**Kick-off: benchtop magnetron sputter coater**

Electron-microscope laboratories need a thin noble-metal film on non-conducting specimens, which otherwise charge up and blur the picture. They want a small sputter coater beside the microscope that any user can run. We plan 200 a year.

**Place and supply**
- At most 230 mm wide, 390 mm deep and 400 mm high when closed, mains cord excluded. One person carries it: 18 kg at most.
- An earthed 100 V, 50 Hz, 10 A outlet is the only service. There is no gas bottle, no water, and no floor space for anything beside the machine.

**Work**
- Specimens measure up to 40 mm across and 15 mm high. Flat ones should lie within 30 mm of the target. The tallest must keep 15 mm clear of it.
- Targets are the laboratories' usual foils, 51 mm in diameter and 0.1 to 0.5 mm thick. Users change them themselves.
- A 10 nm film should be finished within three minutes of pressing start. The user adjusts nothing during the run, and the same setting should give the same film.
- The user must be able to watch the specimen and the glow. Metal deposited on the viewing surface must wipe off without tools.
- Opening the chamber takes one hand and at most 15 N, and leaves both hands free for the specimen.

**Safety and faults**
- Nothing live can be reached without a tool.
- The target is dead whenever the chamber is open, even if any one contact in the circuit has stuck closed.
- The end of a run, or a power cut at any moment, must not contaminate the specimens.

Processes, materials and suppliers are open.

The designer's answer:

**What the brief turns into**

With no gas bottle, the working gas is room air. With no floor space, the vacuum pump goes inside. I choose a two-stage oil-sealed vane pump of 10 L/min. With its motor and sight glass it is 227 mm long, 108 mm wide at the sole and weighs 4.8 kg, so it governs the layout.

The chamber comes next. A 51 mm foil needs an electrode of about 55 mm, and a 50 mm stage takes the specimens. A bore of 120 mm leaves 35 mm round the stage for tweezers. The atmosphere then presses on the lid with 0.1013 MPa × π/4 × 120² = 1.15 kN, and as much under the base.

**Chamber above the pump**

The chamber's end plates are 138 mm across. Beside the pump they make 246 mm, over the 230 allowed. End to end with it they make 365 mm and leave 25 mm of depth, while the timer alone reaches 72 mm behind its panel's face. So the chamber stands on top.

Laid crosswise, the pump would touch both walls of a 230 mm cabinet, though it rocks on rubber and breathes through its end. It lies front to back on the right. The transformer and an upright plate with the circuit boards fill the lane on the left.

**Glass between two plates**

A metal chamber with a window would need another seal, and its window would be hard to wipe. I use a plain borosilicate tube, 120 × 128 × 65 mm, between turned aluminium plates. It lifts out for cleaning. Its ends carry 1,150 N / 1,250 mm² = 0.9 MPa.

An L-shaped rubber gasket grips each end, so the seals come out with the glass. The lid is 11 mm thick in the middle and 7 mm over the gasket. Even a plain 7 mm disc on a 124 mm circle would see only 10 MPa.

**A hinge that lets the lid lie flat**

A loose lid would need somewhere to put it down, with a high-voltage lead trailing behind. I hinge it on a stainless arm and a post that also hide the leads.

A fixed pivot would spoil the first seal. The two gaskets stand 1 mm taller before the vacuum squeezes them. The glass's outer edge is 32 mm from the pivot at the back and 160 mm at the front, so 1 mm of lift at the back becomes 5 mm at the front and leaves a 4 mm gap. The pivot therefore floats: a 5.95 mm bronze sleeve turns in 6.1 mm slots that allow 2 mm of vertical travel. At 125° a bar in the arm's tail meets the post, with the lid's weight well behind the pivot.

**Target, magnet and stage**

The cathode is a stainless cup round a 30 mm samarium-cobalt ring magnet. Mild steel there would short-circuit the field. An aluminium ring on an M53 × 0.75 thread clamps the foil. Two alumina pins carry the tightening torque to the lid while insulating the cathode from it.

The stage floor lies 35 mm below the target. A loose auxiliary stage raises flat specimens to 25 mm.

**Air in, air out**

A needle valve would be one more thing to adjust. A calibrated capillary admits 0.75 Pa L/s instead. Against 0.167 L/s of pumping that gives 4.5 Pa, plus the pump's own 1.3 Pa. With hose losses I expect about 7 Pa.

The vent valve is held shut electrically and opened by a spring. At the seat the spring pushes with 1.2 N against 0.7 N of atmosphere on the 3 mm seat. A power cut therefore fills chamber and pump with air before oil can creep back. One milled aluminium block carries vent, leak, vacuum switch and hose.

**High voltage that stores nothing**

A switched supply would be lighter, but its smoothing capacitor holds charge. The mass limit allows a mains transformer, 100 to 600-0-600 V, with two diodes, no smoothing and a 3.3 kilohm ballast resistor. Its peaks reach 600 × √2 = 850 V.

The primary is fed through two relays in series. The lid switch drops both, and the vacuum switch lies in the coil circuit of the second. With the lid up, a stuck relay leaves the other open. A stuck lid switch still leaves the vacuum switch open, because an open chamber holds no vacuum.

**Making 200 a year**

- **Cabinet:** laser-cut and folded sheet needs no dedicated tools. It asks for straight folds, relief slots and room for paint. Most of it is 1.5 mm; the deck that carries chamber and post is 3 mm, with folded ribs.
- **Chamber base, lid, cathode and stages:** turned from bar, with sealing faces at Ra 0.8. The lid is anodised except on its threads and earth contacts.
- **Gaskets:** compression moulded, since their stepped ring suits a simple two-part mould.
- **Bought:** pump, timer, meter, switches, solenoid, air leak, magnet, alumina pins, hoses and fasteners.

**Order of assembly**

1. Press the nuts and studs into the sheets. Fit feet, braces, panel and controls to the chassis.
2. Fit transformer, electrics plate and pump from above, and wire them.
3. On the bench, join deck, cover, chamber base, post and valve block. Lower this top on, with its hose over the pump's upright inlet.
4. From the open rear, tighten the hose clip and join two plug pairs.
5. Fit floor plate, stage and glass, then the lid with its cathode, and last the arm and hinge rod.
6. Set the lid switch, test earth and insulation, close the rear panel and test for leaks.

**Check against the brief**

- **Size:** met. 205 × 346 × 357 mm over screw heads, timer knob and drain plug.
- **Mass:** met, about 15 kg.
- **Supply:** met on calculation, about 1.7 A, with no other service.
- **Specimens:** met. The dishes are 48 mm across. Flat specimens lie 25 mm from the target, and one 15 mm high on the lower stage stays 20 mm from it.
- **Foils:** met. The ring follows any thickness from 0.1 to 0.5 mm, and users unscrew it by hand with the lid open.
- **10 nm in three minutes:** to be tested. I estimate 10 nm a minute after 60 s of pumping. About 0.65 L at full pump speed needs some 45 s to settle near the working pressure, so that minute is tight.
- **Same setting, same film:** nothing needs adjusting; repeatability is to be tested.
- **View and wiping:** view met. About 41 mm of glass stays clear between the gaskets, and the glass lifts out by hand for wiping; whether a cloth alone takes the metal off has yet to be tried. A flat specimen on the lower stage is seen from slightly above, over the lower gasket's edge.
- **Opening:** it rests open by itself, met. The effort is estimated at 7 N, to be measured.
- **Live parts:** met by the enclosure, in normal use. With its cap off, a plain fuse holder can leave a live contact within a finger's reach, so I buy a touch-proof type, which keeps it out of reach.
- **Target dead when open:** met with the lid more than 7° up, with any one contact stuck. Missed with the glass out and the lid lowered: the lid switch is then closed, so if the vacuum switch or the second relay has stuck, pressing start makes the target live. Before release, a second switch, closed only by the glass in its place, must be wired in series with the lid switch, so that both relays also drop with the glass out. Its place by the glass and the way of its leads have still to be worked out. Nor is the target shown to be dead with the lid ajar: over the last 7°, or 20 mm at the front of the glass, the lid switch may already be closed, and the same stuck contacts matter. Its closing angle must be calculated, and striker or switch altered until it opens as the lid leaves the gasket.
- **No contamination at a stop:** the spring wins by 0.5 N on calculation; to be tested.

I see three weak spots. The timer's dial sets the whole cycle, so the user adds the pumping minute to the coating time. With the glass out, the lid's stop is the small lever that works the lid switch. It suits a lid that is lowered, and I estimate that 40 N on the rim brings its neck to yield. A leaning hand exceeds that and could bring the lid down on fingers at the stage. Before release, the arm must therefore get a stop of its own on the post, well below the pivot, where the float gives it no slack, with both worked out for that load. The model still lacks both this stop and the second switch, the one closed by the glass. The shutdown on a shorted cathode rests on usual relay data and must be tried.

design.py (build123d, millimetres) builds the pieces and their assembly, and ends with product, the parts list, where each made piece names the folder of its shop programs. Its other words: bodies: what moves as one, the first standing still; joins: how the copies of a body hold; joints: a tree, each at 0 in the pose drawn; after: joints that move first; holds_by: the pair that keeps a setting, or hand, or load; stops: copies that meet at the end of a range; loops: pins that close a linkage; followers: pushed along until they touch; cables: drawn only; order: each copy with the way it comes from, and how far; show: about six seconds of the product at work; along: threaded on before the wire is fixed; beside: lies by the product; in_place: wound, tied or threaded where it sits; yearly: how many are made in a year; spec: the ratings, loads, sizes and flows of such a product; turn: leaves its place by turning; drives: what moves each axis; tools: tool points with their payload; harnesses: wires and cables with their ends, holds and runs, cut to length; tolerances: datums, sizes and fits that matter, by piece. Part 1 of 4:

FILE: design.py
"""Benchtop magnetron sputter coater with a built-in rotary pump."""

from collections import namedtuple
from functools import cache
from math import cos, radians, sin, tan

from build123d import *


UP, DOWN, FRONT, BACK, LEFT, RIGHT = (0, 0, 1), (0, 0, -1), (0, -1, 0), (0, 1, 0), (-1, 0, 0), (1, 0, 0)
ON_PLANE = (Align.CENTER, Align.CENTER, Align.MIN)
UNDER_PLANE = (Align.CENTER, Align.CENTER, Align.MAX)

# Standard parts
PITCH = {2: 0.4, 3: 0.5, 4: 0.7, 5: 0.8, 6: 1.0}
CLEAR = {3: 3.4, 4: 4.5, 5: 5.2}
PAN_HEAD = {2: (4, 1.6, 3.2), 3: (5.6, 2.4, 5), 4: (8, 3.1, 6.4)}  # diameter, height, radius of the crown
NUT = {3: (5.5, 2.4), 4: (7, 3.2)}  # across flats, height
THIN_NUT = {5: (8, 2.5)}
WASHER = {3: (3.2, 7, 0.5), 4: (4.3, 9, 0.8)}  # bore, outside, thickness
TOOTHED_WASHER = {3: (3.2, 6, 0.4), 4: (4.3, 8, 0.5)}
WIDE_WASHER, DISC_SPRING = (5.3, 15, 1.2), (5.2, 10, 0.5)
CLINCH = {3: (4.2, 6.3, 1.5), 4: (5.4, 7.9, 2)}  # hole, body, height
DRILL_POINT = 0.3  # length of the 118 degree point, in diameters
CORD, GROOVE_W, GROOVE_DEPTH = 1.5, 2.1, 1.15  # O-ring cord and its face groove
Tap = namedtuple("Tap", "d pitch depth drilled")  # a blind tapped hole

# Cabinet: x from the middle, y from the cover's front edge, z from the bench
SHEET, BEND_R = 1.5, 1.5
BEND = SHEET + BEND_R
WIDTH, DEPTH, TOP_Z = 200, 335, 254
SKIRT_Z, KNEE_Z, TOE_Y, COVER_R = 14, 126, 12, 5
CEILING_Z = TOP_Z - SHEET
INNER_X = WIDTH / 2 - SHEET - 0.1  # room for the powder coat
FOOT_H, FOOT_D, FOOT_TIP_D, FOOT_WEB = 17, 27, 21, 7
FLOOR_Z = FOOT_H + SHEET
PANEL_W, PANEL_Y, FRONT_Y = 196, 13, 24
REAR_Y = 332
PANEL_TOP_Z = CEILING_Z - 0.5
WALL_Y, WALL_TOP_Z = REAR_Y - SHEET, 80  # low rear wall of the chassis
FLANGE, TIP_R = 22, 2
SIDE_FLANGE_Y = (48, 320)
SIDES = (-1, 1)
FEET = [(s * 80, y) for y in (45, 312) for s in SIDES]
COVER_SCREWS = [(y, 26.5) for y in (60, 285)]  # y, z
LEDGE_SCREWS = [(x, 37) for x in (-78, 0, 78)]
BRACE_LOW = [(80, 30), (130, 30)]  # y, z
BRACE_X, BRACE_TOP_Z, BRACE_EDGE = INNER_X - SHEET, PANEL_TOP_Z - COVER_R, 7
PANEL_STUDS = [(s * 84, BRACE_TOP_Z - FLANGE / 2) for s in SIDES]  # x, z
WELD_STUD_L, WELD_STUD_COLLAR = 8, (4.5, 0.8)
REAR_PANEL_Z = 66
REAR_LOW = [(s * 65, 73) for s in SIDES]  # x, z
REAR_HIGH = [(s * 65, 236) for s in SIDES]  # x, z
VENT_L, VENT_W, VENT_PITCH = 36, 4, 9
DECK_X, DECK_Y, DECK_T = 85, 160, 3  # half width, front edge and thickness
DECK_RIB, DECK_TAB = 17, 24
DECK_Z = CEILING_Z - DECK_T
DECK_SCREW_Z = DECK_Z - WASHER[4][2]

# Controls: x, z on the panel
METER_AT, METER_W, METER_DEPTH, METER_BACK, METER_MASK = (-40, 199), 60, 11, 3, 23
METER_HOLE, METER_BARREL = 52, 22
METER_STUDS = [(-24, 24), (24, -24)]
METER_POST_X = 12
MASK_SCREWS, MASK_SCREW_D = [(s * 24, -16) for s in SIDES], 3.5
NEEDLE_Y, SCALE_R, NEEDLE_SWING, SCALE_T = -16, 32, 90, 0.6
ZERO_Y, MOVEMENT_D, MOVEMENT_H, BRIDGE_SCREWS = -21, 20, 1.5, [(s * 6, 6.5) for s in SIDES]
TIMER_AT, TIMER_W, TIMER_DEPTH = (40, 205), 48, 6
TIMER_HOLE, TIMER_BODY, TIMER_SOCKET = 45, 52, 20  # DIN 48 cut-out
TIMER_ROWS, TIMER_SCREW_PITCH, TIMER_ROW_PITCH = ("2187", "3456"), 9, 28  # octal socket: its lower and upper screws as seen from behind
TIMER_SCREWS = {pin: ((1.5 - k) * TIMER_SCREW_PITCH, s * TIMER_ROW_PITCH / 2) for s, row in zip(SIDES, TIMER_ROWS) for k, pin in enumerate(row)}
CUT_OUT_PLAY = 0.3  # room for the powder coat
DIAL_D, DIAL_H, DIAL_SWING, DIAL_FLUTES = 40, 8.5, 260, 72
ROCKER_AT, ROCKER_SIZE, ROCKER_HOLE, ROCKER_BODY, ROCKER_SWING = (6, 160), (15, 21), (13, 19.2), 14, 24
BUTTON_AT, BUTTON_BEZEL, BUTTON_D, BUTTON_THREAD, BUTTON_BODY, BUTTON_STROKE = (40, 160), 24, 19, 16, 26, 1.5
BEZEL_H, BUTTON_H = 2, 5
TAB_L, TAB_PITCH = 7, 7  # blade terminals

# Chamber
AXIS_Y = 223
PLATE_D, PLATE_T = 138, 7
SPIGOT_D, SPIGOT_H, BOSS_D = 118, 1.5, 115  # the spigot centres the gasket's lip; only the boss reaches into the glass
BASE_T, LID_T = 12, 11
LAND_D, LAND_H = 130, 0.5  # the lid's raised sealing face
BORE, GLASS_D, GLASS_H, GLASS_ARRIS = 120, 128, 65, 0.4
GASKET_D, GASKET_H, GASKET_LIP, GASKET_R = 133, 15, 2.5, 0.5
GASKET_FREE_LIP, GASKET_FREE_BORE = 3, 125.4  # before the atmosphere squeezes it and the glass stretches it
GLASS_Z = TOP_Z + PLATE_T + GASKET_LIP
SEAL_Z = GLASS_Z + GLASS_H + GASKET_LIP
LID_TOP_Z = SEAL_Z + PLATE_T
LID_Z = LID_TOP_Z - LID_T
BASE_TOP_Z = TOP_Z + BASE_T
BASE_SCREWS = [(s * 45, t * 20) for t in SIDES for s in SIDES]  # about the axis
BASE_TOP_TAP, BASE_UNDER_TAP = Tap(3, PITCH[3], 7, 8.5), Tap(4, PITCH[4], 8, 9.3)
PORT_OFFSET, PORT_D = -36, 10
PORT_Y = AXIS_Y + PORT_OFFSET
LINER_D, LINER_T = 112, 1
FLOOR_SPACER, FLOOR_SPACER_D, FLOOR_HOLE, FLOOR_PCD = 5, 6, 55, 70
FLOOR_SCREWS = [(FLOOR_PCD / 2 * cos(radians(a)), FLOOR_PCD / 2 * sin(radians(a))) for a in range(45, 360, 90)]

# Cathode, from the lid downward
SHIELD_HOLE, SHIELD_SCREWS = 29, [(0, s * 20) for s in SIDES]  # behind the cathode
INSULATOR_D, INSULATOR_T, INSULATOR_SEAT, FEED_HOLE = 32, 4.5, 24, 10
SHADOW_GAP = 0.5  # between shield and insulator; sputtered metal cannot get through it
STUD_D, STUD_FLATS, STUD_FLANGE_T, STUD_UP, STUD_DOWN, STUD_THREAD = 5, 15, 3, 28, 7, 9
STUD_RELIEF, STUD_CENTRE = (3.8, 1.5), 2  # diameter and width of the thread relief; centre hole
CAP_D, CAP_H = 18, 3
SHROUD_D, SHROUD_H, SHROUD_ROOF, SHROUD_SLOT, LEAD_ANGLE = 22, 13, 1.5, 8, 25
ELECTRODE_D, RING_H, RING_BORE, RING_LIP, RING_BEVEL = 55, 8, 48, 1.3, 0.5
RING_THREAD, RING_PITCH, RING_SEAT = 53, 0.75, 0.7
CATHODE_H, CATHODE_NOSE, CATHODE_RIM, CATHODE_NECK = 9.5, 2.2, 7, 44
KEY_D, KEY_L, KEY_SEAT, KEY_DEPTH, KEYS = 5, 16, 5.1, 6, [(s * 11.5, 0) for s in SIDES]  # ceramic pins from lid to cathode
KEY_PASSAGE = 5.4  # the insulator hides them from the plasma
TARGET_D, TARGET_T = 51, 0.1
NEST_D, NOSE_D, NEST_DEPTH = TARGET_D + 0.15, 52, 0.5  # the foil lies inside a low rim while its ring is screwed on
RIM_GROOVE_D, RIM_GROOVE_W = NOSE_D + 0.2, 1.5
MAGNET_D, MAGNET_BORE, MAGNET_T = 30, 10, 5
POLE_T, POLE_HUB = 2.5, 3
SPANNER_HOLES, SPANNER_PIN = [(0, s * 10) for s in SIDES], 2.5
POCKET_VENT = 1.5
POCKET_VENTS = [(0, s * (MAGNET_D - POCKET_VENT) / 2) for s in SIDES]
POCKET_DEPTH = MAGNET_T + POLE_T + 0.1
INSULATOR_Z = LID_Z - LINER_T - SHADOW_GAP - INSULATOR_T
CATHODE_Z = INSULATOR_Z - STUD_FLANGE_T - CATHODE_H
TARGET_Z = CATHODE_Z - TARGET_T
POLE_Z = CATHODE_Z + POCKET_DEPTH - POLE_T
DISC_RISE = 0.06  # what is left of the disc spring's 0.25 at 330 N
DISC_Z = LID_TOP_Z + CAP_H + WIDE_WASHER[2]
STUD_NUT_Z = DISC_Z + DISC_SPRING[2] + DISC_RISE
LUG_T = 0.8  # ring terminal
STUD_RING, SMALL_RING, NIPPLE_RING, PORT_RING = 6, 11, 12, 15  # O-ring bores

# Stage
STAGE_D, STAGE_T, AUX_STAGE_T, THROW = 50, 3, 10, 35
STAGE_Z = TARGET_Z - THROW - STAGE_T
DISH_D, DISH_DEPTH, STAGE_ARRIS = 48, 0.5, 0.2
STAGE_PEG_D, STAGE_PEG_L, AUX_SPIGOT = 6, 6.5, DISH_DEPTH + 0.2
SOCKET_D, SOCKET_DEPTH, STOOL_D, STOOL_T = 12, 5, 38, 3
STOOL_SCREWS, STOOL_SINK = [(s * 13.5, 0) for s in SIDES], 6.72  # countersunk for ISO 10642 M3

# Hinge
ARM_W, ARM_H, ARM_FRONT_Y, ARM_REAR_Y, ARM_GAP, ARM_T = 36, 15, 183, 331, 0.5, 1.5
ARM_TOP_Z, ARM_SLIT = LID_TOP_Z + ARM_H, 0.4
ARM_SCREWS = [(0, s * 30) for s in SIDES]
STOP_BAR = (ARM_W - 4 * ARM_T, 5)
ARM_SPACER_D, ARM_TAP, LEAD_TAP = 8, Tap(4, PITCH[4], 6.5, 8), Tap(3, PITCH[3], 6, 7.5)
PIVOT_Y, PIVOT_Z, LID_SWING = 319, 344, 125
PIVOT_FLOAT = (-0.5, 2 * (GASKET_FREE_LIP - GASKET_LIP) + 0.5)  # the lid lies flat on free or squeezed gaskets, with 0.5 to spare
POST_W, POST_DEPTH, POST_R, POST_Y, POST_TOP_Z = 30, 20, 3, PIVOT_Y, 350.5
POST_WALL = 2.5  # as thick at the rim as the neck under the stop needs
POST_NOTCH_Z, NOTCH_R = 326.5, 2.5
LEAD_NOTCH_Z, LEAD_NOTCH_W, LEAD_NOTCH_FLARE = 339, 14, 25
POST_FOOT_H, WELD_REBATE, LEAD_HOLE = 8, 2.5, 7
POST_SOCKET, POST_SOCKET_R = (26, 16), 3.5  # milled into the tube's end, clear of its seam and of a wall 10% off
POST_FOOT_PLAY, POST_FOOT_LEAD = 0.2, 0.3
POST_SCREWS, POST_SCREW_HOLE = [(s * 8.5, 0) for s in SIDES], 4.2  # close holes aim the lid at the chamber
SLEEVE_PLAY = 0.2  # the folded arm goes over the sleeve by hand, and the nuts draw its walls in
PIVOT_SLOT, SLEEVE_D, SLEEVE_L = 6.1, 5.95, ARM_W - 2 * ARM_T - SLEEVE_PLAY
HINGE_BORE, ROD_D, ROD_THREAD = 4.2, 4.17, 4  # sleeve and arm are reamed H7; the shank leaves room for the plating
ROD_L, ROD_SHANK, ROD_RELIEF = 44.5, ARM_W - 0.5, (3, 1.2)  # the shank ends within the arm, so that the nuts clamp
THRUST_WASHER = (6.2, 10, 1.2)
STRIKER_W, STRIKER_HUB, STRIKER_BORE, STRIKER_R, HUB_ARC = 5, 10, 6, 2, (-25, 70)
STRIKER_NOSE = [(-4, 6.5), (-13, 6.5), (-13, 2), (-7.3, 2)]  # corners in front of and above the pivot
FINGER_DROP, FINGER_FRONT = 25.5, -4.4
HEEL_FRONT, HEEL_BACK, HEEL_DROP, STRUT_DROP, NECK_BACK = 1.5, 4.5, 24.5, (15.5, 19), -2.5  # the arm's tail swings in above the strut and stops short of the neck
STRIKER_REACH, SET_SCREW_L = 10, 5
STOP_Z, STOP_GAP, STRIKER_SWING = 322, 0.5, (-1.25, 7)  # from the stop screw to the post's front wall
SWITCH_SIZE, SWITCH_HOLE, SWITCH_PLATE = (5.8, 6.5, 12.8), 2.2, (10, 30, 3)
LEVER_PIN, LEVER_L, LEVER_T, LEVER_SWING = (-2.8, -5), 16, 0.3, (-3, 12)
SWITCH_Y, SWITCH_Z, SWITCH_PITCH = POST_Y, 311, 6.5
PACKING_X = -POST_W / 2 + POST_WALL
SWITCH_X = PACKING_X + SWITCH_PLATE[2]
SWITCH_SCREWS = [(SWITCH_Y, SWITCH_Z + s * SWITCH_PITCH / 2) for s in SIDES]  # y, z
LEVER_AT = Vector(SWITCH_X, SWITCH_Y, SWITCH_Z) + (SWITCH_SIZE[0] / 2, *LEVER_PIN)
STOP_AT = Vector(LEVER_AT.X, PIVOT_Y + HEEL_BACK + STOP_GAP + SET_SCREW_L, STOP_Z)  # the socket of the stop screw
LID_EARTH, LID_CLIP, CLIP_REACH = (9.5, 16), (-7.5, 53), 7.5  # about the axis
CLIP_BORE, CLIP_T, BUSH_BORE = 4, 1, 4.6
CLIP_Z = LID_TOP_Z + CLIP_T + CLIP_BORE / 2

# Manifold: depths from its top face
MANIFOLD_SIZE = (50, 32, 34)
MANIFOLD_SCREWS = [(s * 13, t * 11) for t in SIDES for s in SIDES]
UNDER_SCREWS = BASE_SCREWS + [(x, y + PORT_OFFSET) for x, y in MANIFOLD_SCREWS]
GALLERY, PORT_DEPTH, SEAT_HOLE, SENSE_HOLE, AIR_HOLE = 20, 24, 2, 4, 2.5  # every hexagon turns clear of the deck
GALLERY_Z, MANIFOLD_Z = TOP_Z - GALLERY, TOP_Z - MANIFOLD_SIZE[2]
NIPPLE_TAP, VENT_TAP, PORT_TAP, FILTER_TAP = Tap(12, 1, 8, 10), Tap(12, 1, 6, 10), Tap(10, 1, 8, 10), Tap(5, PITCH[5], 5.3, 6.6)
VENT_INLET_X, VENT_SEAT = -17, (3, 0.5)  # the raised seat's diameter and height
VENT_STROKE = 1.5  # of the solenoid's 2, so that the pad seats first
PORT_STUB, PLUG_HEX, LEAK_L = 6.5, (17, 4), 30
NIPPLE_HEX, NIPPLE_BORE, NIPPLE_L, NIPPLE_RELIEF, BARB_D, BARB_L = (19, 6), 7, 6.5, (10.5, 2), 10, 22
SOLENOID_D, SOLENOID_L, PLUNGER_D, PLUNGER_SINK = 22, 34, 6, 22
PAD_D, PAD_T = 5, 1.5
VENT_SEAT_DEPTH = VENT_TAP.drilled - VENT_SEAT[1]
PAD_REACH = VENT_SEAT_DEPTH - VENT_STROKE
VACUUM_SWITCH_L = 34
MANIFOLD_PORTS = [  # face, its distance from the middle, thread, O-ring, passage
    (BACK, MANIFOLD_SIZE[1] / 2, NIPPLE_TAP, NIPPLE_RING, NIPPLE_BORE),
    (FRONT, MANIFOLD_SIZE[1] / 2, PORT_TAP, SMALL_RING, SENSE_HOLE),
    (RIGHT, MANIFOLD_SIZE[0] / 2, PORT_TAP, SMALL_RING, SENSE_HOLE),
]

# Pump: its own sizes run from the middle of its sole
MOUNT_D, MOUNT_H = 15, 15
PUMP_AT = Vector(38, 210, FLOOR_Z + MOUNT_H)
PUMP_SOLE = (108, 144, 3)
PUMP_HOLES = [(s * 47, t * 60) for t in SIDES for s in SIDES]
MOUNTS = [(PUMP_AT.X + x, PUMP_AT.Y + y) for x, y in PUMP_HOLES]
PUMP_AXIS, MOTOR_D, PUMP_FRONT, PUMP_REAR, CASE_W, CASE_TOP = 53, 84, -118, 105, 80, 106
EXHAUST, FILL_PLUG, SIGHT_Z, DRAIN_Z = (0, 40), (18, 89), 68, 18
DRAIN_D, DRAIN_BORE, DRAIN_L, DRAIN_HEX, DRAIN_RELIEF, DRAIN_HOLE = 16, 6, 25, (19, 7), (8.5, 2), 22
DRAIN_AT = PUMP_AT + (0, PUMP_REAR, DRAIN_Z)
PUMP_LEADS = Vector(-22, -50, 106)
HOSE_D, HOSE_BORE, HOSE_R, HOSE_SLEW, INLET_H = 18, 9, 45, 18, 8
HOSE_HIGH = Vector(0, PORT_Y + MANIFOLD_SIZE[1] / 2 + NIPPLE_HEX[1], GALLERY_Z)
HOSE_WAY = Vector(BACK).rotate(Axis.Z, -HOSE_SLEW)
HOSE_KNEE = Vector(HOSE_R * (1 - HOSE_WAY.Y), BARB_L + HOSE_R * HOSE_WAY.X)
HOSE_SPAN = HOSE_KNEE + HOSE_WAY * HOSE_R + (0, 0, PUMP_AT.Z + CASE_TOP + INLET_H - GALLERY_Z)
HOSE_LOW = HOSE_HIGH + HOSE_SPAN
MIST_H, MIST_SPOUT, MIST_SPOUT_D = 52, 11, 7.4
EXHAUST_D, EXHAUST_BORE, EXHAUST_R, EXHAUST_END_Y = 10, 7, 25, 342
EXHAUST_AT = PUMP_AT + (*EXHAUST, CASE_TOP + MIST_H)

# Transformer on EI 78 laminations
TRANSFORMER_AT = Vector(-58, 102, FLOOR_Z)
LIMB, STACK, LAMINATION = 13, 30, 0.5
CORE_W, CORE_H, WINDOW_H = 6 * LIMB, 5 * LIMB, 3 * LIMB
BOBBIN_WALL, BOBBIN_PLAY, BOBBIN_R, COIL_H, COIL_BUILD, WRAP_T = 1, 0.2, 1.5, 10.2, 7, 0.5
CHEEK_T, CHEEK_MARGIN = 2, 4.5  # the outer turns lie 4.9 from the core, and 11 of creepage from the next winding
BOBBIN_TUBE = (STACK + BOBBIN_PLAY + 2 * BOBBIN_WALL, 2 * LIMB + BOBBIN_PLAY + 2 * BOBBIN_WALL)
BOBBIN_H, CHAMBERS = 3 * COIL_H + 4 * CHEEK_T, [CHEEK_T + k * (COIL_H + CHEEK_T) for k in range(3)]
CHEEK = [side + 2 * (COIL_BUILD + CHEEK_MARGIN) for side in BOBBIN_TUBE]
PRIMARY = {"turns": 460, "wire": 0.355, "amps": 0.31, "volts": 100}  # 1.3 T at 50 Hz
SECONDARY = {"turns": 2760, "wire": 0.112, "amps": 0.034, "volts": 600}  # each half: 38 layers with film between them, its start earthed
LEAD_OUT_X, LEAD_OUT_PITCH = (BOBBIN_TUBE[0] + COIL_BUILD) / 2, 8
PRIMARY_OUT = Vector(BOBBIN_TUBE[0] / 2 + COIL_BUILD, 0, BOBBIN_H / 2)
SECONDARY_OUT = [Vector(-LEAD_OUT_X, 0, z) for z in (CHEEK_T, BOBBIN_H - CHEEK_T)]
STRAP_FOOT, STRAP_PITCH = 15, 96
STRAP_SCREWS = [(TRANSFORMER_AT.X, TRANSFORMER_AT.Y + s * STRAP_PITCH / 2) for s in SIDES]

# Electrics
PLATE_X, PLATE_Y, PLATE_L, PLATE_H = -28, 225, 136, 186
EAR_L, EAR_H = 26, 80
EAR_Y = PLATE_Y - (PLATE_L + EAR_L) / 2
GROMMET_AT, GROMMET_HOLE, GROMMET_BORE = (EAR_Y, 138), 8, 4.8  # y, z
PLATE_SCREWS = [(PLATE_X - 14, PLATE_Y + s * 55) for s in SIDES]
BOARD_T, BOARD_R, BOARD_EDGE, STANDOFF_L = 1.6, 2, 5, 10
CONTROL_BOARD, CONTROL_AT = (120, 80), (PLATE_Y, 158)  # size; y, z
RECTIFIER_BOARD, RECTIFIER_AT = (85, 70), (207.5, 77)
# Rectifier board tabs to IEC 61210, by place and width: only the secondary's ends have wide ones, so that they cannot be taken for its starts
BOARD_TABS = {"J1": ((26, -6), 6.3), "J2": ((26, -21), 6.3), "J4": ((-26, -21), 4.8), "J5": ((26, 9), 4.8), "J7": ((16, 9), 4.8)}
BOARD_TAB_H = 10
BALLAST_AT, BALLAST_L, BALLAST_W, BALLAST_CORE, BALLAST_LUG = (274, 72), 50, 16, 10, 35
BALLAST_HOLES = [(s * 10.7, s * 19.85) for s in SIDES]
TERMINAL_AT, TERMINAL_PITCH, TERMINAL_ROWS, TERMINAL_H = (-72, 200), 10, 11, 9
TERMINAL_HOLES = [(0, s * 21) for s in SIDES]
EARTH_STUDS = [(-62, 245), (-52, 312), (-62, 165), (-36, 38)]  # for cord, head, pump and panel
DECK_EARTH, PANEL_EARTH = (-45, 305), (-52, 37)
FUSE_AT, FUSE_THREAD, FUSE_BODY, FUSE_CAP = (-18, 50), 12, 26, 13
CORD_AT, CORD_HOLE, CORD_D, CORD_L = (-72, 50), 14, 6.7, 1500
SPIRAL_AT, SPIRAL_R, SPIRAL_PITCH, SPIRAL_TURNS = Vector(0, 378, CORD_D / 2), 40, 8.5, 4  # the cord, coiled behind the cabinet
PLUG_W, PLUG_H, PLUG_L, PLUG_TAIL = 24, 23, 42, 16
PLUG_AT = Vector(-20, 395, PLUG_H / 2)
VALVE_PLUG_AT, LID_PLUG_AT = (-80, 305, 200), (-60, 308, 200)  # where the wiring of the top parts from that of the chassis
TIE_MOUNT_W, TIE_MOUNT_H, TIE_LIFT = 12.5, 3.5, 5.7
TIE_MOUNTS = [  # what each sticks on, where, and the way it faces
    ("Electrics plate-1", (PLATE_X, 233, 44), RIGHT),
    ("Electrics plate-1", (PLATE_X, 182, 44), RIGHT),
    ("Chassis-1", (-22, 75, FLOOR_Z), UP),
    ("Left brace-1", (SHEET - BRACE_X, 66, 128), RIGHT),
    ("Chassis-1", (-12, FRONT_Y + SHEET, 75), BACK),
    ("Chassis-1", (-33, WALL_Y - SHEET, 68), FRONT),
    ("Transformer clamp-1", (TRANSFORMER_AT.X - 7.5, 126, FLOOR_Z + CORE_H + SHEET), UP),
    ("Deck-1", (-62, 250, DECK_Z), DOWN),
    ("Electrics plate-1", (PLATE_X - SHEET, EAR_Y, 162), LEFT),
    ("Electrics plate-1", (PLATE_X - SHEET, EAR_Y, 192), LEFT),
    ("Deck-1", (-68, 170, DECK_Z), DOWN),
    ("Hinge post-1", (3.5, POST_Y - POST_DEPTH / 2 + POST_WALL, 316), BACK),
    ("Chassis-1", (-84, 139, FLOOR_Z), UP),
    ("Deck-1", (-25, 290, DECK_Z), DOWN),
    ("Transformer clamp-1", (TRANSFORMER_AT.X + 7.5, 126, FLOOR_Z + CORE_H + SHEET), UP),
]


# Sketches and cutters


def half_section(*points):
    """The outline of a turned piece, as (radius, z) corners."""
    with BuildSketch(Plane.XZ) as section:
        Polygon(*points, align=None)
    return section.sketch


def folded(plane, corners, radius=BEND_R, thickness=SHEET):
    """The section of sheet with square folds; corners run along one face, with the metal on their left."""
    points = [Vector(*corner) for corner in corners]
    ways = [(b - a).normalized() for a, b in zip(points, points[1:])]
    lefts = [Vector(-way.Y, way.X) * thickness for way in ways]
    others = [p + a + b for p, a, b in zip(points, [Vector(), *lefts], [*lefts, Vector()])]
    with BuildSketch(plane) as section:
        Polygon(*points, *reversed(others), align=None)
        for point, other, a, b in zip(points[1:], others[1:], ways, ways[1:]):
            outside, inside = (point, other) if a.cross(b).Z > 0 else (other, point)
            fillet(section.vertices().sort_by_distance(inside)[0], radius)
            fillet(section.vertices().sort_by_distance(outside)[0], radius + thickness)
    return section.sketch


def tips(edges, axis, at, thickness=SHEET):
    """The edges through the sheet at the corners of a flange that ends there."""
    return edges.filter_by_position(axis, at - 0.01, at + 0.01).filter_by(lambda edge: abs(edge.length - thickness) < 0.01)


def tapping(tap, point=DRILL_POINT):
    """A blind tapped hole with its drill's point, down from z = 0."""
    major, core = tap.d / 2, (tap.d - tap.pitch) / 2
    with BuildPart() as hole:
        revolve(half_section((0, 0), (major, 0), (major, -tap.depth), (core, -tap.depth), (core, -tap.drilled), (0, -tap.drilled - 2 * point * core)))
    return hole.part


def gland(bore):
    """The radius of the recess for an O-ring of that bore."""
    return bore / 2 + CORD + 0.1


def barb(z):
    """The corners of a three-toothed hose barb that rises from z."""
    root, crest, tip = HOSE_BORE / 2, BARB_D / 2, z + BARB_L
    teeth = [corner for k in (3, 2, 1) for corner in ((root, tip - 5 * k - 0.6), (crest, tip - 5 * k))]
    return [(root, z), *teeth, (root - 0.2, tip)]


def facing(point, way):
    """A place whose z axis points along way."""
    return Location(Plane(origin=point, x_dir=(0, way[0], 0) if way[0] else RIGHT, z_dir=way))


# Cabinet


def make_cover():
    """Origin: the middle of the top's front edge. Its underside stays bare where it lies on the earthed deck."""
    drop = SKIRT_Z - TOP_Z
    with BuildPart() as cover:
        extrude(folded(Plane.XZ, [(WIDTH / 2, drop), (WIDTH / 2, 0), (-WIDTH / 2, 0), (-WIDTH / 2, drop)], COVER_R), -DEPTH)
        with BuildSketch(Plane.YZ):
            Polygon((0, KNEE_Z - TOP_Z), (0, drop), (TOE_Y, drop), align=None)
            with Locations([(y, z - TOP_Z) for y, z in COVER_SCREWS]):
                Circle(2)
        extrude(amount=WIDTH, both=True, mode=Mode.SUBTRACT)
        fillet(tips(cover.edges(), Axis.Z, drop), 1)
        extrude(chamber_holes(), -SHEET, mode=Mode.SUBTRACT)
        with BuildSketch(), Locations((0, POST_Y)):
            RectangleRounded(POST_W + 0.8, POST_DEPTH + 0.8, POST_R + 0.4)
        extrude(amount=-SHEET, mode=Mode.SUBTRACT)
    return cover.part


def chamber_holes():
    # Openings for the manifold and the base's screws
    with BuildSketch() as holes:
        with Locations((0, PORT_Y)):
            RectangleRounded(MANIFOLD_SIZE[0] + 3, MANIFOLD_SIZE[1] + 3, 2)
        with Locations((0, AXIS_Y)), Locations(BASE_SCREWS):
            Circle(CLEAR[4] / 2)
    return holes.sketch


def make_chassis():
    """Floor, lower front with its ledge, low rear wall and side flanges. The floor's underside is z = 0."""
    knee, (start, end) = KNEE_Z - FOOT_H, SIDE_FLANGE_Y
    with BuildPart() as chassis:
        corners = [(FRONT_Y + FLANGE, knee), (FRONT_Y, knee), (FRONT_Y, 0), (WALL_Y, 0), (WALL_Y, WALL_TOP_Z - FOOT_H)]
        extrude(folded(Plane.YZ, corners), INNER_X, both=True)
        # Side flanges between bend reliefs
        with BuildSketch():
            with Locations([(s * INNER_X, (start + end) / 2) for s in SIDES]):
                Rectangle(2 * BEND, end - start)
                with GridLocations(0, end - start + SHEET, 1, 2):
                    SlotOverall(2 * (BEND + SHEET), SHEET)
        extrude(amount=SHEET, mode=Mode.SUBTRACT)
        extrude(folded(Plane.XZ.offset(-start), [(-INNER_X, FLANGE), (-INNER_X, 0), (INNER_X, 0), (INNER_X, FLANGE)]), start - end)
        for axis, at in ((Axis.Z, FLANGE), (Axis.Z, WALL_TOP_Z - FOOT_H), (Axis.Y, FRONT_Y + FLANGE)):
            fillet(tips(chassis.edges(), axis, at), TIP_R)
        # Floor: clinch holes and the pump's air inlet
        with BuildSketch():
            with Locations(FEET + STRAP_SCREWS + PLATE_SCREWS):
                Circle(CLINCH[4][0] / 2)
            with Locations(TERMINAL_AT), Locations(TERMINAL_HOLES):
                Circle(CLINCH[3][0] / 2)
            with Locations(MOUNTS):
                Circle(CLEAR[4] / 2)
            with Locations(EARTH_STUDS):
                Circle(2)
            with Locations((PUMP_AT.X - VENT_PITCH, 80)), GridLocations(VENT_PITCH, 0, 10, 1):
                SlotOverall(VENT_L, VENT_W, rotation=90)
        extrude(amount=SHEET, mode=Mode.SUBTRACT)
        with BuildSketch(Plane.XY.offset(knee)):
            with Locations(LEDGE_SCREWS):
                Circle(CLINCH[3][0] / 2)
        extrude(amount=-SHEET, mode=Mode.SUBTRACT)
        with BuildSketch(Plane.YZ), Locations((0, -FOOT_H)):
            with Locations(COVER_SCREWS):
                Circle(CLINCH[3][0] / 2)
            with Locations(BRACE_LOW):
                Circle(1.5)
        extrude(amount=INNER_X, both=True, mode=Mode.SUBTRACT)
        # Rear wall: cord, fuse and the oil drain
        with BuildSketch(Plane.XZ.offset(-WALL_Y)), Locations((0, -FOOT_H)):
            with Locations(REAR_LOW):
                Circle(CLINCH[3][0] / 2)
            with Locations(CORD_AT):
                Circle(CORD_HOLE / 2)
            with Locations(FUSE_AT):
                Circle(FUSE_THREAD / 2 + 0.15)
            with Locations((PUMP_AT.X, PUMP_AT.Z + DRAIN_Z)):
                Circle(DRAIN_HOLE / 2)
        extrude(amount=SHEET, mode=Mode.SUBTRACT)
    return chassis.part


def make_control_panel():
    """Origin: the middle of the face's lower edge."""
    height, sole = PANEL_TOP_Z - KNEE_Z, FRONT_Y + FLANGE - PANEL_Y
    with BuildPart() as panel:
        extrude(folded(Plane.YZ, [(0, height), (0, 0), (sole, 0)]), PANEL_W / 2, both=True)
        fillet(tips(panel.edges(), Axis.Z, height), COVER_R)
        fillet(tips(panel.edges(), Axis.Y, sole), TIP_R)
        with BuildSketch(Plane.XZ), Locations((0, -KNEE_Z)):
            with Locations(METER_AT):
                Circle(METER_HOLE / 2)
                with Locations(METER_STUDS):
                    Circle(CLEAR[3] / 2)
            with Locations(TIMER_AT):
                RectangleRounded(TIMER_HOLE + CUT_OUT_PLAY, TIMER_HOLE + CUT_OUT_PLAY, 1)
            with Locations(ROCKER_AT):
                Rectangle(*[side + CUT_OUT_PLAY for side in ROCKER_HOLE])
            with Locations(BUTTON_AT):
                Circle(BUTTON_THREAD / 2 + 0.15)
        extrude(amount=-SHEET, mode=Mode.SUBTRACT)
        with BuildSketch(), Locations((0, -PANEL_Y)), Locations(*LEDGE_SCREWS, PANEL_EARTH):
            Circle(2)
        extrude(amount=SHEET, mode=Mode.SUBTRACT)
    return panel.part


def make_right_brace():
    # Stays the top of the control panel on the chassis; x runs from the outside of its fold, z from its top
    (front, low), (rear, _) = BRACE_LOW
    low, edge, face = low - BRACE_TOP_Z, BRACE_EDGE, PANEL_Y + SHEET
    with BuildPart() as brace:
        with BuildSketch(Plane.YZ) as strut:
            Polygon((front - edge, low - edge), (rear + edge, low - edge), (rear + edge, low + edge), (face + FLANGE, 0),
                    (face + 2 * BEND, 0), (face + 2 * BEND, -FLANGE), (front - edge, low + edge), align=None)
            fillet(strut.vertices().sort_by(Axis.Y)[:4], 4)
            with Locations((front, low), (rear, low)):
                Circle(1.8, mode=Mode.SUBTRACT)
        extrude(amount=-SHEET)
        extrude(folded(Plane.XY, [(-FLANGE, face), (0, face), (0, face + FLANGE)]), -FLANGE)
        fillet(tips(brace.edges(), Axis.X, -FLANGE), TIP_R)
        with BuildSketch(Plane.XZ.offset(-face)), Locations((-BRACE_X, -BRACE_TOP_Z)), Locations(PANEL_STUDS[1]):
            Circle(WELD_STUD_COLLAR[0] / 2 + 0.35)
        extrude(amount=-SHEET, mode=Mode.SUBTRACT)
    return brace.part


def make_left_brace():
    with BuildPart() as brace:
        add(make_right_brace())
        mirror(about=Plane.YZ, mode=Mode.REPLACE)
    return brace.part


def make_rear_panel():
    # Service panel with air outlet, exhaust and oil-level window; its origin is the middle of its lower edge
    with BuildPart() as panel:
        with BuildSketch():
            RectangleRounded(PANEL_W, PANEL_TOP_Z - REAR_PANEL_Z, COVER_R, align=(Align.CENTER, Align.MIN))
            with Locations((0, -REAR_PANEL_Z)):
                with Locations(REAR_LOW + REAR_HIGH):
                    Circle(2, mode=Mode.SUBTRACT)
                with Locations((PUMP_AT.X, PUMP_AT.Z + SIGHT_Z)):
                    SlotOverall(26, 6, rotation=90, mode=Mode.SUBTRACT)
                with Locations((EXHAUST_AT.X, EXHAUST_AT.Z + MIST_SPOUT + EXHAUST_R)):
                    Circle(EXHAUST_D / 2 + 0.5, mode=Mode.SUBTRACT)
                with Locations((0, 172)), GridLocations(VENT_PITCH, VENT_L + 10, 17, 2):
                    SlotOverall(VENT_L, VENT_W, rotation=90, mode=Mode.SUBTRACT)
        extrude(amount=SHEET)
    return panel.part


def make_deck():
    # Carries chamber and post under the cover; its origin is the chamber's axis on its top face
    front, rear, drop, relief = DECK_Y - AXIS_Y, WALL_Y - AXIS_Y, FLANGE + DECK_T, 3 * DECK_T + 1
    tab_x = REAR_HIGH[1][0]
    with BuildPart() as deck:
        ribs = [(DECK_X, -DECK_RIB), (DECK_X, 0), (-DECK_X, 0), (-DECK_X, -DECK_RIB)]
        extrude(folded(Plane.XZ.offset(-front), ribs, DECK_T, DECK_T), front - rear + relief)
        fillet(tips(deck.edges(), Axis.Z, -DECK_RIB, DECK_T), TIP_R)
        # Two tabs for the rear panel, and the post's seat between them
        for s in SIDES:
            extrude(folded(Plane.YZ.offset(s * tab_x), [(rear, -drop), (rear, 0), (0, 0)], DECK_T, DECK_T), DECK_TAB / 2, both=True)
        fillet(tips(deck.edges(), Axis.Z, -drop, DECK_T), TIP_R)
        with BuildSketch():
            RectangleRounded(2 * (tab_x - DECK_T - 1) - DECK_TAB, rear - 0.5, TIP_R, align=(Align.CENTER, Align.MIN))
        extrude(amount=-DECK_T)
        extrude(Pos(0, -AXIS_Y) * chamber_holes(), -DECK_T, mode=Mode.SUBTRACT)
        with Locations((0, POST_Y - AXIS_Y)):
            Hole(LEAD_HOLE / 2 + 0.25)
            with Locations(POST_SCREWS):
                Hole(POST_SCREW_HOLE / 2)
        with Locations((0, -AXIS_Y)), Locations(DECK_EARTH):
            Hole(2)
        with BuildSketch(Plane.XZ.offset(-rear)), Locations((0, -CEILING_Z)), Locations(REAR_HIGH):
            Circle(CLINCH[3][0] / 2)
        extrude(amount=DECK_T, mode=Mode.SUBTRACT)
    return deck.part


def make_electrics_plate():
    # Upright partition that carries both boards and the ballast; its origin is the middle of its heel
    with BuildPart() as plate:
        extrude(folded(Plane.XZ, [(-FLANGE, 0), (0, 0), (0, PLATE_H)]), PLATE_L / 2, both=True)
        # An ear at the front holds the leads to panel and pump
        with BuildSketch(Plane.YZ), Locations((EAR_Y - PLATE_Y, PLATE_H - EAR_H / 2)):
            Rectangle(EAR_L, EAR_H)
        extrude(amount=-SHEET)
        for axis, at in ((Axis.Z, PLATE_H), (Axis.Z, PLATE_H - EAR_H), (Axis.X, -FLANGE)):
            fillet(tips(plate.edges(), axis, at), TIP_R)
        with Locations((-PLATE_X, -PLATE_Y)), Locations(PLATE_SCREWS):
            Hole(CLEAR[4] / 2)
        with BuildSketch(Plane.YZ), Locations((-PLATE_Y, -FLOOR_Z)):
            with Locations(BOARD_POSTS + BALLAST_SCREWS):
                Circle(CLINCH[3][0] / 2)
            with Locations(GROMMET_AT):
                Circle(GROMMET_HOLE / 2)
        extrude(amount=-SHEET, mode=Mode.SUBTRACT)
    return plate.part


def make_foot():
    with BuildPart() as foot:
        Cone(FOOT_TIP_D / 2, FOOT_D / 2, FOOT_H, align=ON_PLANE)
        fillet(foot.edges().sort_by(Axis.Z)[0], 1.5)
        Cylinder(5.5, FOOT_H - FOOT_WEB, align=ON_PLANE, mode=Mode.SUBTRACT)
        Hole(CLEAR[4] / 2)
    return foot.part


# Chamber


def make_chamber_base():
    rim, spigot, boss, step = PLATE_D / 2, SPIGOT_D / 2, BOSS_D / 2, PLATE_T + SPIGOT_H
    with BuildPart() as base:
        revolve(half_section((0, 0), (rim - 0.5, 0), (rim, 0.5), (rim, PLATE_T - 0.5), (rim - 0.5, PLATE_T),
                             (spigot, PLATE_T), (spigot, step), (boss, step + spigot - boss), (boss, BASE_T - 0.5), (boss - 0.5, BASE_T), (0, BASE_T)))
        # Pumping port, stage socket and blind screw holes, which hold too little air beside the air leak to need vents
        with Locations((0, PORT_OFFSET)):
            Hole(PORT_D / 2)
        with Locations((0, 0, BASE_T)):
            Hole(SOCKET_D / 2, SOCKET_DEPTH)
            with Locations(FLOOR_SCREWS + STOOL_SCREWS):
                add(tapping(BASE_TOP_TAP), mode=Mode.SUBTRACT)
        with Locations(UNDER_SCREWS):
            add(tapping(BASE_UNDER_TAP), rotation=(180, 0, 0), mode=Mode.SUBTRACT)
    return base.part


def make_glass_cylinder():
    with BuildPart() as glass:
        Cylinder(GLASS_D / 2, GLASS_H, align=ON_PLANE)
        Hole(BORE / 2)
        chamfer(glass.edges().filter_by(GeomType.CIRCLE), GLASS_ARRIS)
    return glass.part


def make_gasket():
    """L section, stretched over the end of the glass; the sealing face is z = 0."""
    rim, grip = GASKET_D / 2, GASKET_FREE_BORE / 2
    with BuildPart() as gasket:
        revolve(half_section((BORE / 2, 0), (rim, 0), (rim, GASKET_H), (grip, GASKET_H), (grip, GASKET_FREE_LIP), (BORE / 2, GASKET_FREE_LIP)))
        fillet(gasket.edges().filter_by(GeomType.CIRCLE).group_by(SortBy.RADIUS)[-1], GASKET_R)
    return gasket.part


def make_floor_plate():
    """Earthed anode; the chamber is pumped through the gap round its rim."""
    with BuildPart() as plate:
        Cylinder(LINER_D / 2, LINER_T, align=ON_PLANE)
        Hole(FLOOR_HOLE / 2)
        with Locations(FLOOR_SCREWS):
            Hole(CLEAR[3] / 2)
    return plate.part


def make_floor_spacer():
    with BuildPart() as spacer:
        Cylinder(FLOOR_SPACER_D / 2, FLOOR_SPACER, align=ON_PLANE)
        Hole(CLEAR[3] / 2)
    return spacer.part


def make_stage_insulator():
    # Lets the stage float electrically
    top, spigot, low = STAGE_Z - BASE_TOP_Z, SOCKET_D / 2 - 0.1, 1 - SOCKET_DEPTH
    with BuildPart() as stool:
        revolve(half_section((STAGE_PEG_D / 2, low), (spigot - 0.5, low), (spigot, low + 0.5), (spigot, 0), (STOOL_D / 2, 0),
                             (STOOL_D / 2, STOOL_T), (8, STOOL_T), (8, top), (STAGE_PEG_D / 2, top)))
        with Locations((0, 0, STOOL_T)), Locations(STOOL_SCREWS):
            CounterSinkHole(CLEAR[3] / 2, STOOL_SINK / 2, counter_sink_angle=90)
    return stool.part


def dished(floor):
    """A stage's disc with its floor at that height; the low rim keeps specimens on it while the pump shakes."""
    with BuildPart() as disc:
        Cylinder(STAGE_D / 2, floor + DISH_DEPTH, align=ON_PLANE)
        chamfer(disc.edges().filter_by(GeomType.CIRCLE), STAGE_ARRIS)
        with Locations((0, 0, floor + DISH_DEPTH)):
            Hole(DISH_D / 2, DISH_DEPTH)
    return disc.part


def make_stage():
    with BuildPart() as stage:
        add(dished(STAGE_T))
        Cylinder(STAGE_PEG_D / 2 - 0.05, STAGE_PEG_L, align=UNDER_PLANE)  # lifts out of its insulator for cleaning
        chamfer(stage.edges().sort_by(Axis.Z)[0], 0.7)
    return stage.part


def make_auxiliary_stage():
    with BuildPart() as stage:
        Cylinder(DISH_D / 2 - 0.2, AUX_SPIGOT, align=ON_PLANE)  # stands in the stage's dish
        chamfer(stage.edges().sort_by(Axis.Z)[0], STAGE_ARRIS)
        with Locations((0, 0, AUX_SPIGOT)):
            add(dished(AUX_STAGE_T - AUX_SPIGOT))
    return stage.part

# Lid and cathode


def make_lid():
    """Its tapered boss finds the gasket's bore as it swings down. The boss's face stays bare, to earth the shield."""
    rim, land, seal = PLATE_D / 2, LAND_D / 2, LID_T - PLATE_T
    edge = seal + LAND_H
    with BuildPart() as lid:
        revolve(half_section((FEED_HOLE / 2, 0), (LINER_D / 2, 0), (BOSS_D / 2, seal), (land, seal), (land + LAND_H, edge), (rim - 0.5, edge),
                             (rim, edge + 0.5), (rim, LID_T - 0.5), (rim - 0.5, LID_T), (FEED_HOLE / 2, LID_T)))
        Cylinder(gland(SMALL_RING), GROOVE_DEPTH, align=ON_PLANE, mode=Mode.SUBTRACT)
        with Locations(KEYS):
            Cylinder(KEY_SEAT / 2, KEY_DEPTH, align=ON_PLANE, mode=Mode.SUBTRACT)
        with Locations(SHIELD_SCREWS):
            add(tapping(LEAD_TAP), rotation=(180, 0, 0), mode=Mode.SUBTRACT)
        with Locations((0, 0, LID_T)):
            with Locations(ARM_SCREWS):
                add(tapping(ARM_TAP), mode=Mode.SUBTRACT)
            with Locations(LID_EARTH, LID_CLIP):
                add(tapping(LEAD_TAP), mode=Mode.SUBTRACT)
    return lid.part


def make_lid_shield():
    """Earthed anode, screwed to the lid's bare face."""
    with BuildPart() as shield:
        Cylinder(LINER_D / 2, LINER_T, align=ON_PLANE)
        Hole(SHIELD_HOLE / 2)
        with Locations(SHIELD_SCREWS):
            Hole(CLEAR[3] / 2)
    return shield.part


def make_cathode_insulator():
    # Seals on the lid and sleeves stud and key pins; its flange overhangs the shield's hole without touching it
    bore, tube, seat = CLEAR[5] / 2, FEED_HOLE / 2 - 0.1, LID_Z - INSULATOR_Z
    top = seat + LID_T + 1
    with BuildPart() as insulator:
        revolve(half_section((bore, 0), (INSULATOR_D / 2, 0), (INSULATOR_D / 2, INSULATOR_T), (INSULATOR_SEAT / 2, INSULATOR_T),
                             (INSULATOR_SEAT / 2, seat), (tube, seat), (tube, top - 0.4), (tube - 0.4, top), (bore, top)))
        Cylinder(gland(STUD_RING), GROOVE_DEPTH, align=ON_PLANE, mode=Mode.SUBTRACT)
        with Locations(KEYS):
            Hole(KEY_PASSAGE / 2)
    return insulator.part


def make_top_bush():
    with BuildPart() as bush:
        Cylinder(CAP_D / 2, CAP_H, align=ON_PLANE)
        Hole(CLEAR[5] / 2)
        Cylinder(FEED_HOLE / 2, CAP_H / 2, align=ON_PLANE, mode=Mode.SUBTRACT)
    return bush.part


def make_terminal_shroud():
    # Covers the live stud, and is kept on by the arm above it; the lead leaves by the slot
    rim, bore, roof = SHROUD_D / 2, CAP_D / 2 - 0.05, SHROUD_H - SHROUD_ROOF
    with BuildPart() as shroud:
        revolve(half_section((0, roof), (bore, roof), (bore, 0.4), (bore + 0.4, 0), (rim, 0), (rim, SHROUD_H - 0.5), (rim - 0.5, SHROUD_H), (0, SHROUD_H)))
        with BuildSketch(Plane.XZ):
            RectangleRounded(SHROUD_SLOT, 2 * roof, SHROUD_SLOT / 4)
        extrude(amount=-rim, mode=Mode.SUBTRACT)
    return shroud.part


def make_cathode_stud():
    # M5 at both ends; the hexagon's sealing face is z = 0
    shank, root, under, end = STUD_D / 2, STUD_RELIEF[0] / 2, -STUD_FLANGE_T, -STUD_FLANGE_T - STUD_DOWN
    relief = under - STUD_RELIEF[1]
    with BuildPart() as stud:
        revolve(half_section((0, end), (root, end), (shank, end + 0.6), (shank, relief), (root, relief), (root, under), (shank, under),
                             (shank, STUD_UP - 0.6), (root, STUD_UP), (STUD_CENTRE / 2, STUD_UP), (0, STUD_UP - STUD_CENTRE * cos(radians(30)))))
        with Locations((0, 0, under)):
            add(hexagon(STUD_FLATS, STUD_FLANGE_T))
    return stud.part


def make_cathode_body():
    """Cup round the magnet; the target lies on z = 0."""
    pocket, nest, nose, rim, bore = MAGNET_D / 2 + 0.1, NEST_D / 2, NOSE_D / 2, RING_THREAD / 2, CLEAR[5] / 2
    with BuildPart() as body:
        revolve(half_section((pocket, 0), (nest, 0), (nest, -NEST_DEPTH), (nose, -NEST_DEPTH), (nose, CATHODE_NOSE), (rim, CATHODE_NOSE + 0.5),
                             (rim, CATHODE_RIM - 0.5), (rim - 0.5, CATHODE_RIM), (CATHODE_NECK / 2, CATHODE_RIM), (CATHODE_NECK / 2, CATHODE_H),
                             (bore, CATHODE_H), (bore, POCKET_DEPTH), (pocket, POCKET_DEPTH)))
        # Air shut in the pocket would bulge the foil as the chamber is pumped
        with Locations(POCKET_VENTS):
            Hole(POCKET_VENT / 2)
        # The ceramic pins stand in these holes on the pole piece, and take the target ring's torque to the lid
        with Locations(KEYS):
            Hole(CLEAR[KEY_D] / 2)
    return body.part


def make_pole_piece():
    # Yoke behind the magnet, and the nut that holds the cup; two holes take a pin spanner
    with BuildPart() as pole:
        Cylinder(MAGNET_D / 2 - 0.2, POLE_T, align=ON_PLANE)
        chamfer(pole.edges().filter_by(GeomType.CIRCLE), 0.4)
        Cylinder(MAGNET_BORE / 2 - 0.2, POLE_HUB, align=UNDER_PLANE)
        chamfer(pole.edges().sort_by(Axis.Z)[0], 0.4)
        Hole(STUD_D / 2)
        with Locations(SPANNER_HOLES):
            Hole(SPANNER_PIN / 2)
    return pole.part


def rim_groove():
    # Room for the cathode's rim, so that the ring bears on the foil alone
    with BuildPart() as groove:
        Cylinder(RIM_GROOVE_D / 2, NEST_DEPTH, align=UNDER_PLANE)
        Hole(RIM_GROOVE_D / 2 - RIM_GROOVE_W)
    return groove.part


def make_target_ring():
    """Clamps a 51 mm (2 inch class) foil, 0.1 to 0.5 thick, on z = 0."""
    rim, bore, seat, top, edge = ELECTRODE_D / 2, RING_BORE / 2, (RING_THREAD - RING_PITCH) / 2, RING_H - RING_LIP, RING_BEVEL - RING_LIP
    with BuildPart() as ring:
        revolve(half_section((bore + RING_BEVEL, -RING_LIP), (rim - RING_BEVEL, -RING_LIP), (rim, edge), (rim, top), (RING_THREAD / 2, top),
                             (RING_THREAD / 2, RING_SEAT), (seat, RING_SEAT), (seat, 0), (bore, 0), (bore, edge)))
        add(rim_groove(), mode=Mode.SUBTRACT)
    return ring.part


def make_key_pin():
    with BuildPart() as pin:
        Cylinder(KEY_D / 2, KEY_L, align=ON_PLANE)
        chamfer(pin.edges().filter_by(GeomType.CIRCLE), 0.3)
    return pin.part


def make_target():
    with BuildPart() as foil:
        Cylinder(TARGET_D / 2, TARGET_T, align=ON_PLANE)
    return foil.part


def make_lead_clip():
    with BuildPart() as clip:
        with BuildSketch(Plane.XZ):
            with Locations((-3.5, 0)):
                Rectangle(CLIP_REACH + 3.5, CLIP_T, align=Align.MIN)
            with Locations((CLIP_REACH, CLIP_T + CLIP_BORE / 2)):
                Circle(CLIP_T + CLIP_BORE / 2)
                Circle(CLIP_BORE / 2, mode=Mode.SUBTRACT)
        extrude(amount=3.5, both=True)
        Hole(CLEAR[3] / 2)
    return clip.part


# Hinge


def make_arm(bore=HINGE_BORE):
    """Channel with a folded-down nose. Origin: the chamber's axis on its top face."""
    front, drop, half = ARM_FRONT_Y - AXIS_Y, ARM_GAP - ARM_H, ARM_W / 2
    bend, relief = 2 * ARM_T, 2 * ARM_T + ARM_SLIT
    with BuildPart() as arm:
        extrude(folded(Plane.XZ.offset(-front), [(half, drop), (half, 0), (-half, 0), (-half, drop)], ARM_T, ARM_T), ARM_FRONT_Y - ARM_REAR_Y)
        with Locations((0, front, 0)):
            Box(ARM_W - 2 * bend, 2 * relief, 2 * relief, mode=Mode.SUBTRACT)
        extrude(folded(Plane.YZ, [(front + 2 * relief, 0), (front, 0), (front, drop)], ARM_T, ARM_T), half - relief, both=True)
        with Locations((0, front + ARM_T / 2, drop)):
            Box(ARM_W - 2 * ARM_T - 0.4, ARM_T, -drop - relief, align=ON_PLANE)
        fillet(tips(arm.edges(), Axis.Z, drop, ARM_T).group_by(Axis.Y)[-1], 1)
        with Locations(ARM_SCREWS):
            Hole(CLEAR[4] / 2)
        with Locations(facing((0, PIVOT_Y - AXIS_Y, PIVOT_Z - ARM_TOP_Z), RIGHT)):
            Hole(bore / 2)
    return arm.part


def make_stop_bar():
    # Welded across the inside of the arm's tail, it meets the post when the lid is open
    with BuildPart() as bar:
        with BuildSketch():
            RectangleRounded(*STOP_BAR, 0.5)
        extrude(amount=ARM_T)
    return bar.part


def make_arm_spacer():
    with BuildPart() as spacer:
        Cylinder(ARM_SPACER_D / 2, ARM_H - ARM_T, align=ON_PLANE)
        Hole(CLEAR[4] / 2)
    return spacer.part


def tail_notch():
    """The arm's tail swings into this notch in the post's sides, and stops on its slant."""
    top, floor, rear = POST_TOP_Z - CEILING_Z, POST_NOTCH_Z - CEILING_Z, POST_DEPTH
    pivot = Vector(PIVOT_Y - POST_Y, PIVOT_Z - CEILING_Z)
    bar, swing, knuckle = ARM_TOP_Z - 2 * ARM_T - PIVOT_Z, radians(LID_SWING), pivot + (0, PIVOT_FLOAT[0])
    heel = pivot + Vector(sin(swing), cos(swing)) * bar
    toe = Vector(heel.X + (heel.Y - floor) / tan(swing), floor)
    with BuildSketch(Plane.YZ) as notch:
        Polygon(toe, (rear, floor), (rear, top + 5), (pivot.X - 5, top + 5), (pivot.X - 5, top), (pivot.X, top), heel, align=None)
        with Locations(knuckle):
            Circle(top - knuckle.Y, mode=Mode.SUBTRACT)
        fillet(notch.vertices().sort_by_distance(toe)[:2], NOTCH_R)
    return notch.sketch


def lead_notch():
    """Lets the leads out of the post's front when the lid is down."""
    sill, high, half = LEAD_NOTCH_Z - CEILING_Z, 18, LEAD_NOTCH_W / 2
    mouth = half + high * tan(radians(LEAD_NOTCH_FLARE))
    with BuildSketch(Plane.XZ) as notch:
        Polygon((-mouth, sill + high), (-half, sill), (half, sill), (mouth, sill + high), align=None)
        fillet(notch.vertices().group_by(Axis.Y)[0], NOTCH_R + 1)
    return notch.sketch


def pivot_slot():
    low, high = PIVOT_FLOAT
    with BuildSketch(Plane.YZ) as slot, Locations((PIVOT_Y - POST_Y, PIVOT_Z + (low + high) / 2 - CEILING_Z)):
        SlotCenterToCenter(high - low, PIVOT_SLOT, rotation=90)
    return slot.sketch


def foot_socket():
    with BuildSketch() as socket:
        RectangleRounded(*POST_SOCKET, POST_SOCKET_R)
    return socket.sketch


def make_hinge_post():
    """Rectangular tube that stands on the deck and hides the leads and the lid switch."""
    with BuildPart() as post:
        with BuildSketch():
            RectangleRounded(POST_W, POST_DEPTH, POST_R)
            RectangleRounded(POST_W - 2 * POST_WALL, POST_DEPTH - 2 * POST_WALL, POST_R - POST_WALL, mode=Mode.SUBTRACT)
        extrude(amount=POST_TOP_Z - CEILING_Z)
        extrude(foot_socket(), POST_FOOT_H, mode=Mode.SUBTRACT)
        extrude(tail_notch(), POST_W, both=True, mode=Mode.SUBTRACT)
        with Locations((0, POST_DEPTH / 2, POST_NOTCH_Z - CEILING_Z)):
            Box(POST_W - 2 * POST_WALL, POST_DEPTH, POST_TOP_Z - POST_NOTCH_Z, align=ON_PLANE, mode=Mode.SUBTRACT)
        extrude(lead_notch(), POST_DEPTH, mode=Mode.SUBTRACT)
        extrude(pivot_slot(), POST_W, both=True, mode=Mode.SUBTRACT)
        with BuildSketch(Plane.YZ), Locations((-POST_Y, -CEILING_Z)), Locations(SWITCH_SCREWS):
            Circle(SWITCH_HOLE / 2)
        extrude(amount=-POST_W, mode=Mode.SUBTRACT)
        # M3 through the rear wall for the stop screw
        with Locations(facing((STOP_AT.X, POST_DEPTH / 2, STOP_Z - CEILING_Z), BACK)):
            Hole(1.5, POST_WALL)
    return post.part


def make_post_foot():
    # Flush in the post's socket, with a rebate along each side for its welds
    length, width = (side - POST_FOOT_PLAY for side in POST_SOCKET)
    with BuildPart() as foot:
        with BuildSketch():
            RectangleRounded(length, width, POST_SOCKET_R)
        extrude(amount=POST_FOOT_H)
        chamfer(foot.edges().group_by(Axis.Z)[-1], POST_FOOT_LEAD)
        with GridLocations(0, width, 1, 2):
            Box(POST_W, 2 * WELD_REBATE, 2 * WELD_REBATE, mode=Mode.SUBTRACT)
        Hole(LEAD_HOLE / 2)
        with Locations(POST_SCREWS):
            Hole(2)
    return foot.part


def make_hinge_sleeve():
    """Located by the rod and clamped between the arm's walls, it turns in the post."""
    with BuildPart() as sleeve:
        Cylinder(SLEEVE_D / 2, SLEEVE_L)
        chamfer(sleeve.edges().filter_by(GeomType.CIRCLE), 0.3)
        Hole(HINGE_BORE / 2)
    return sleeve.part
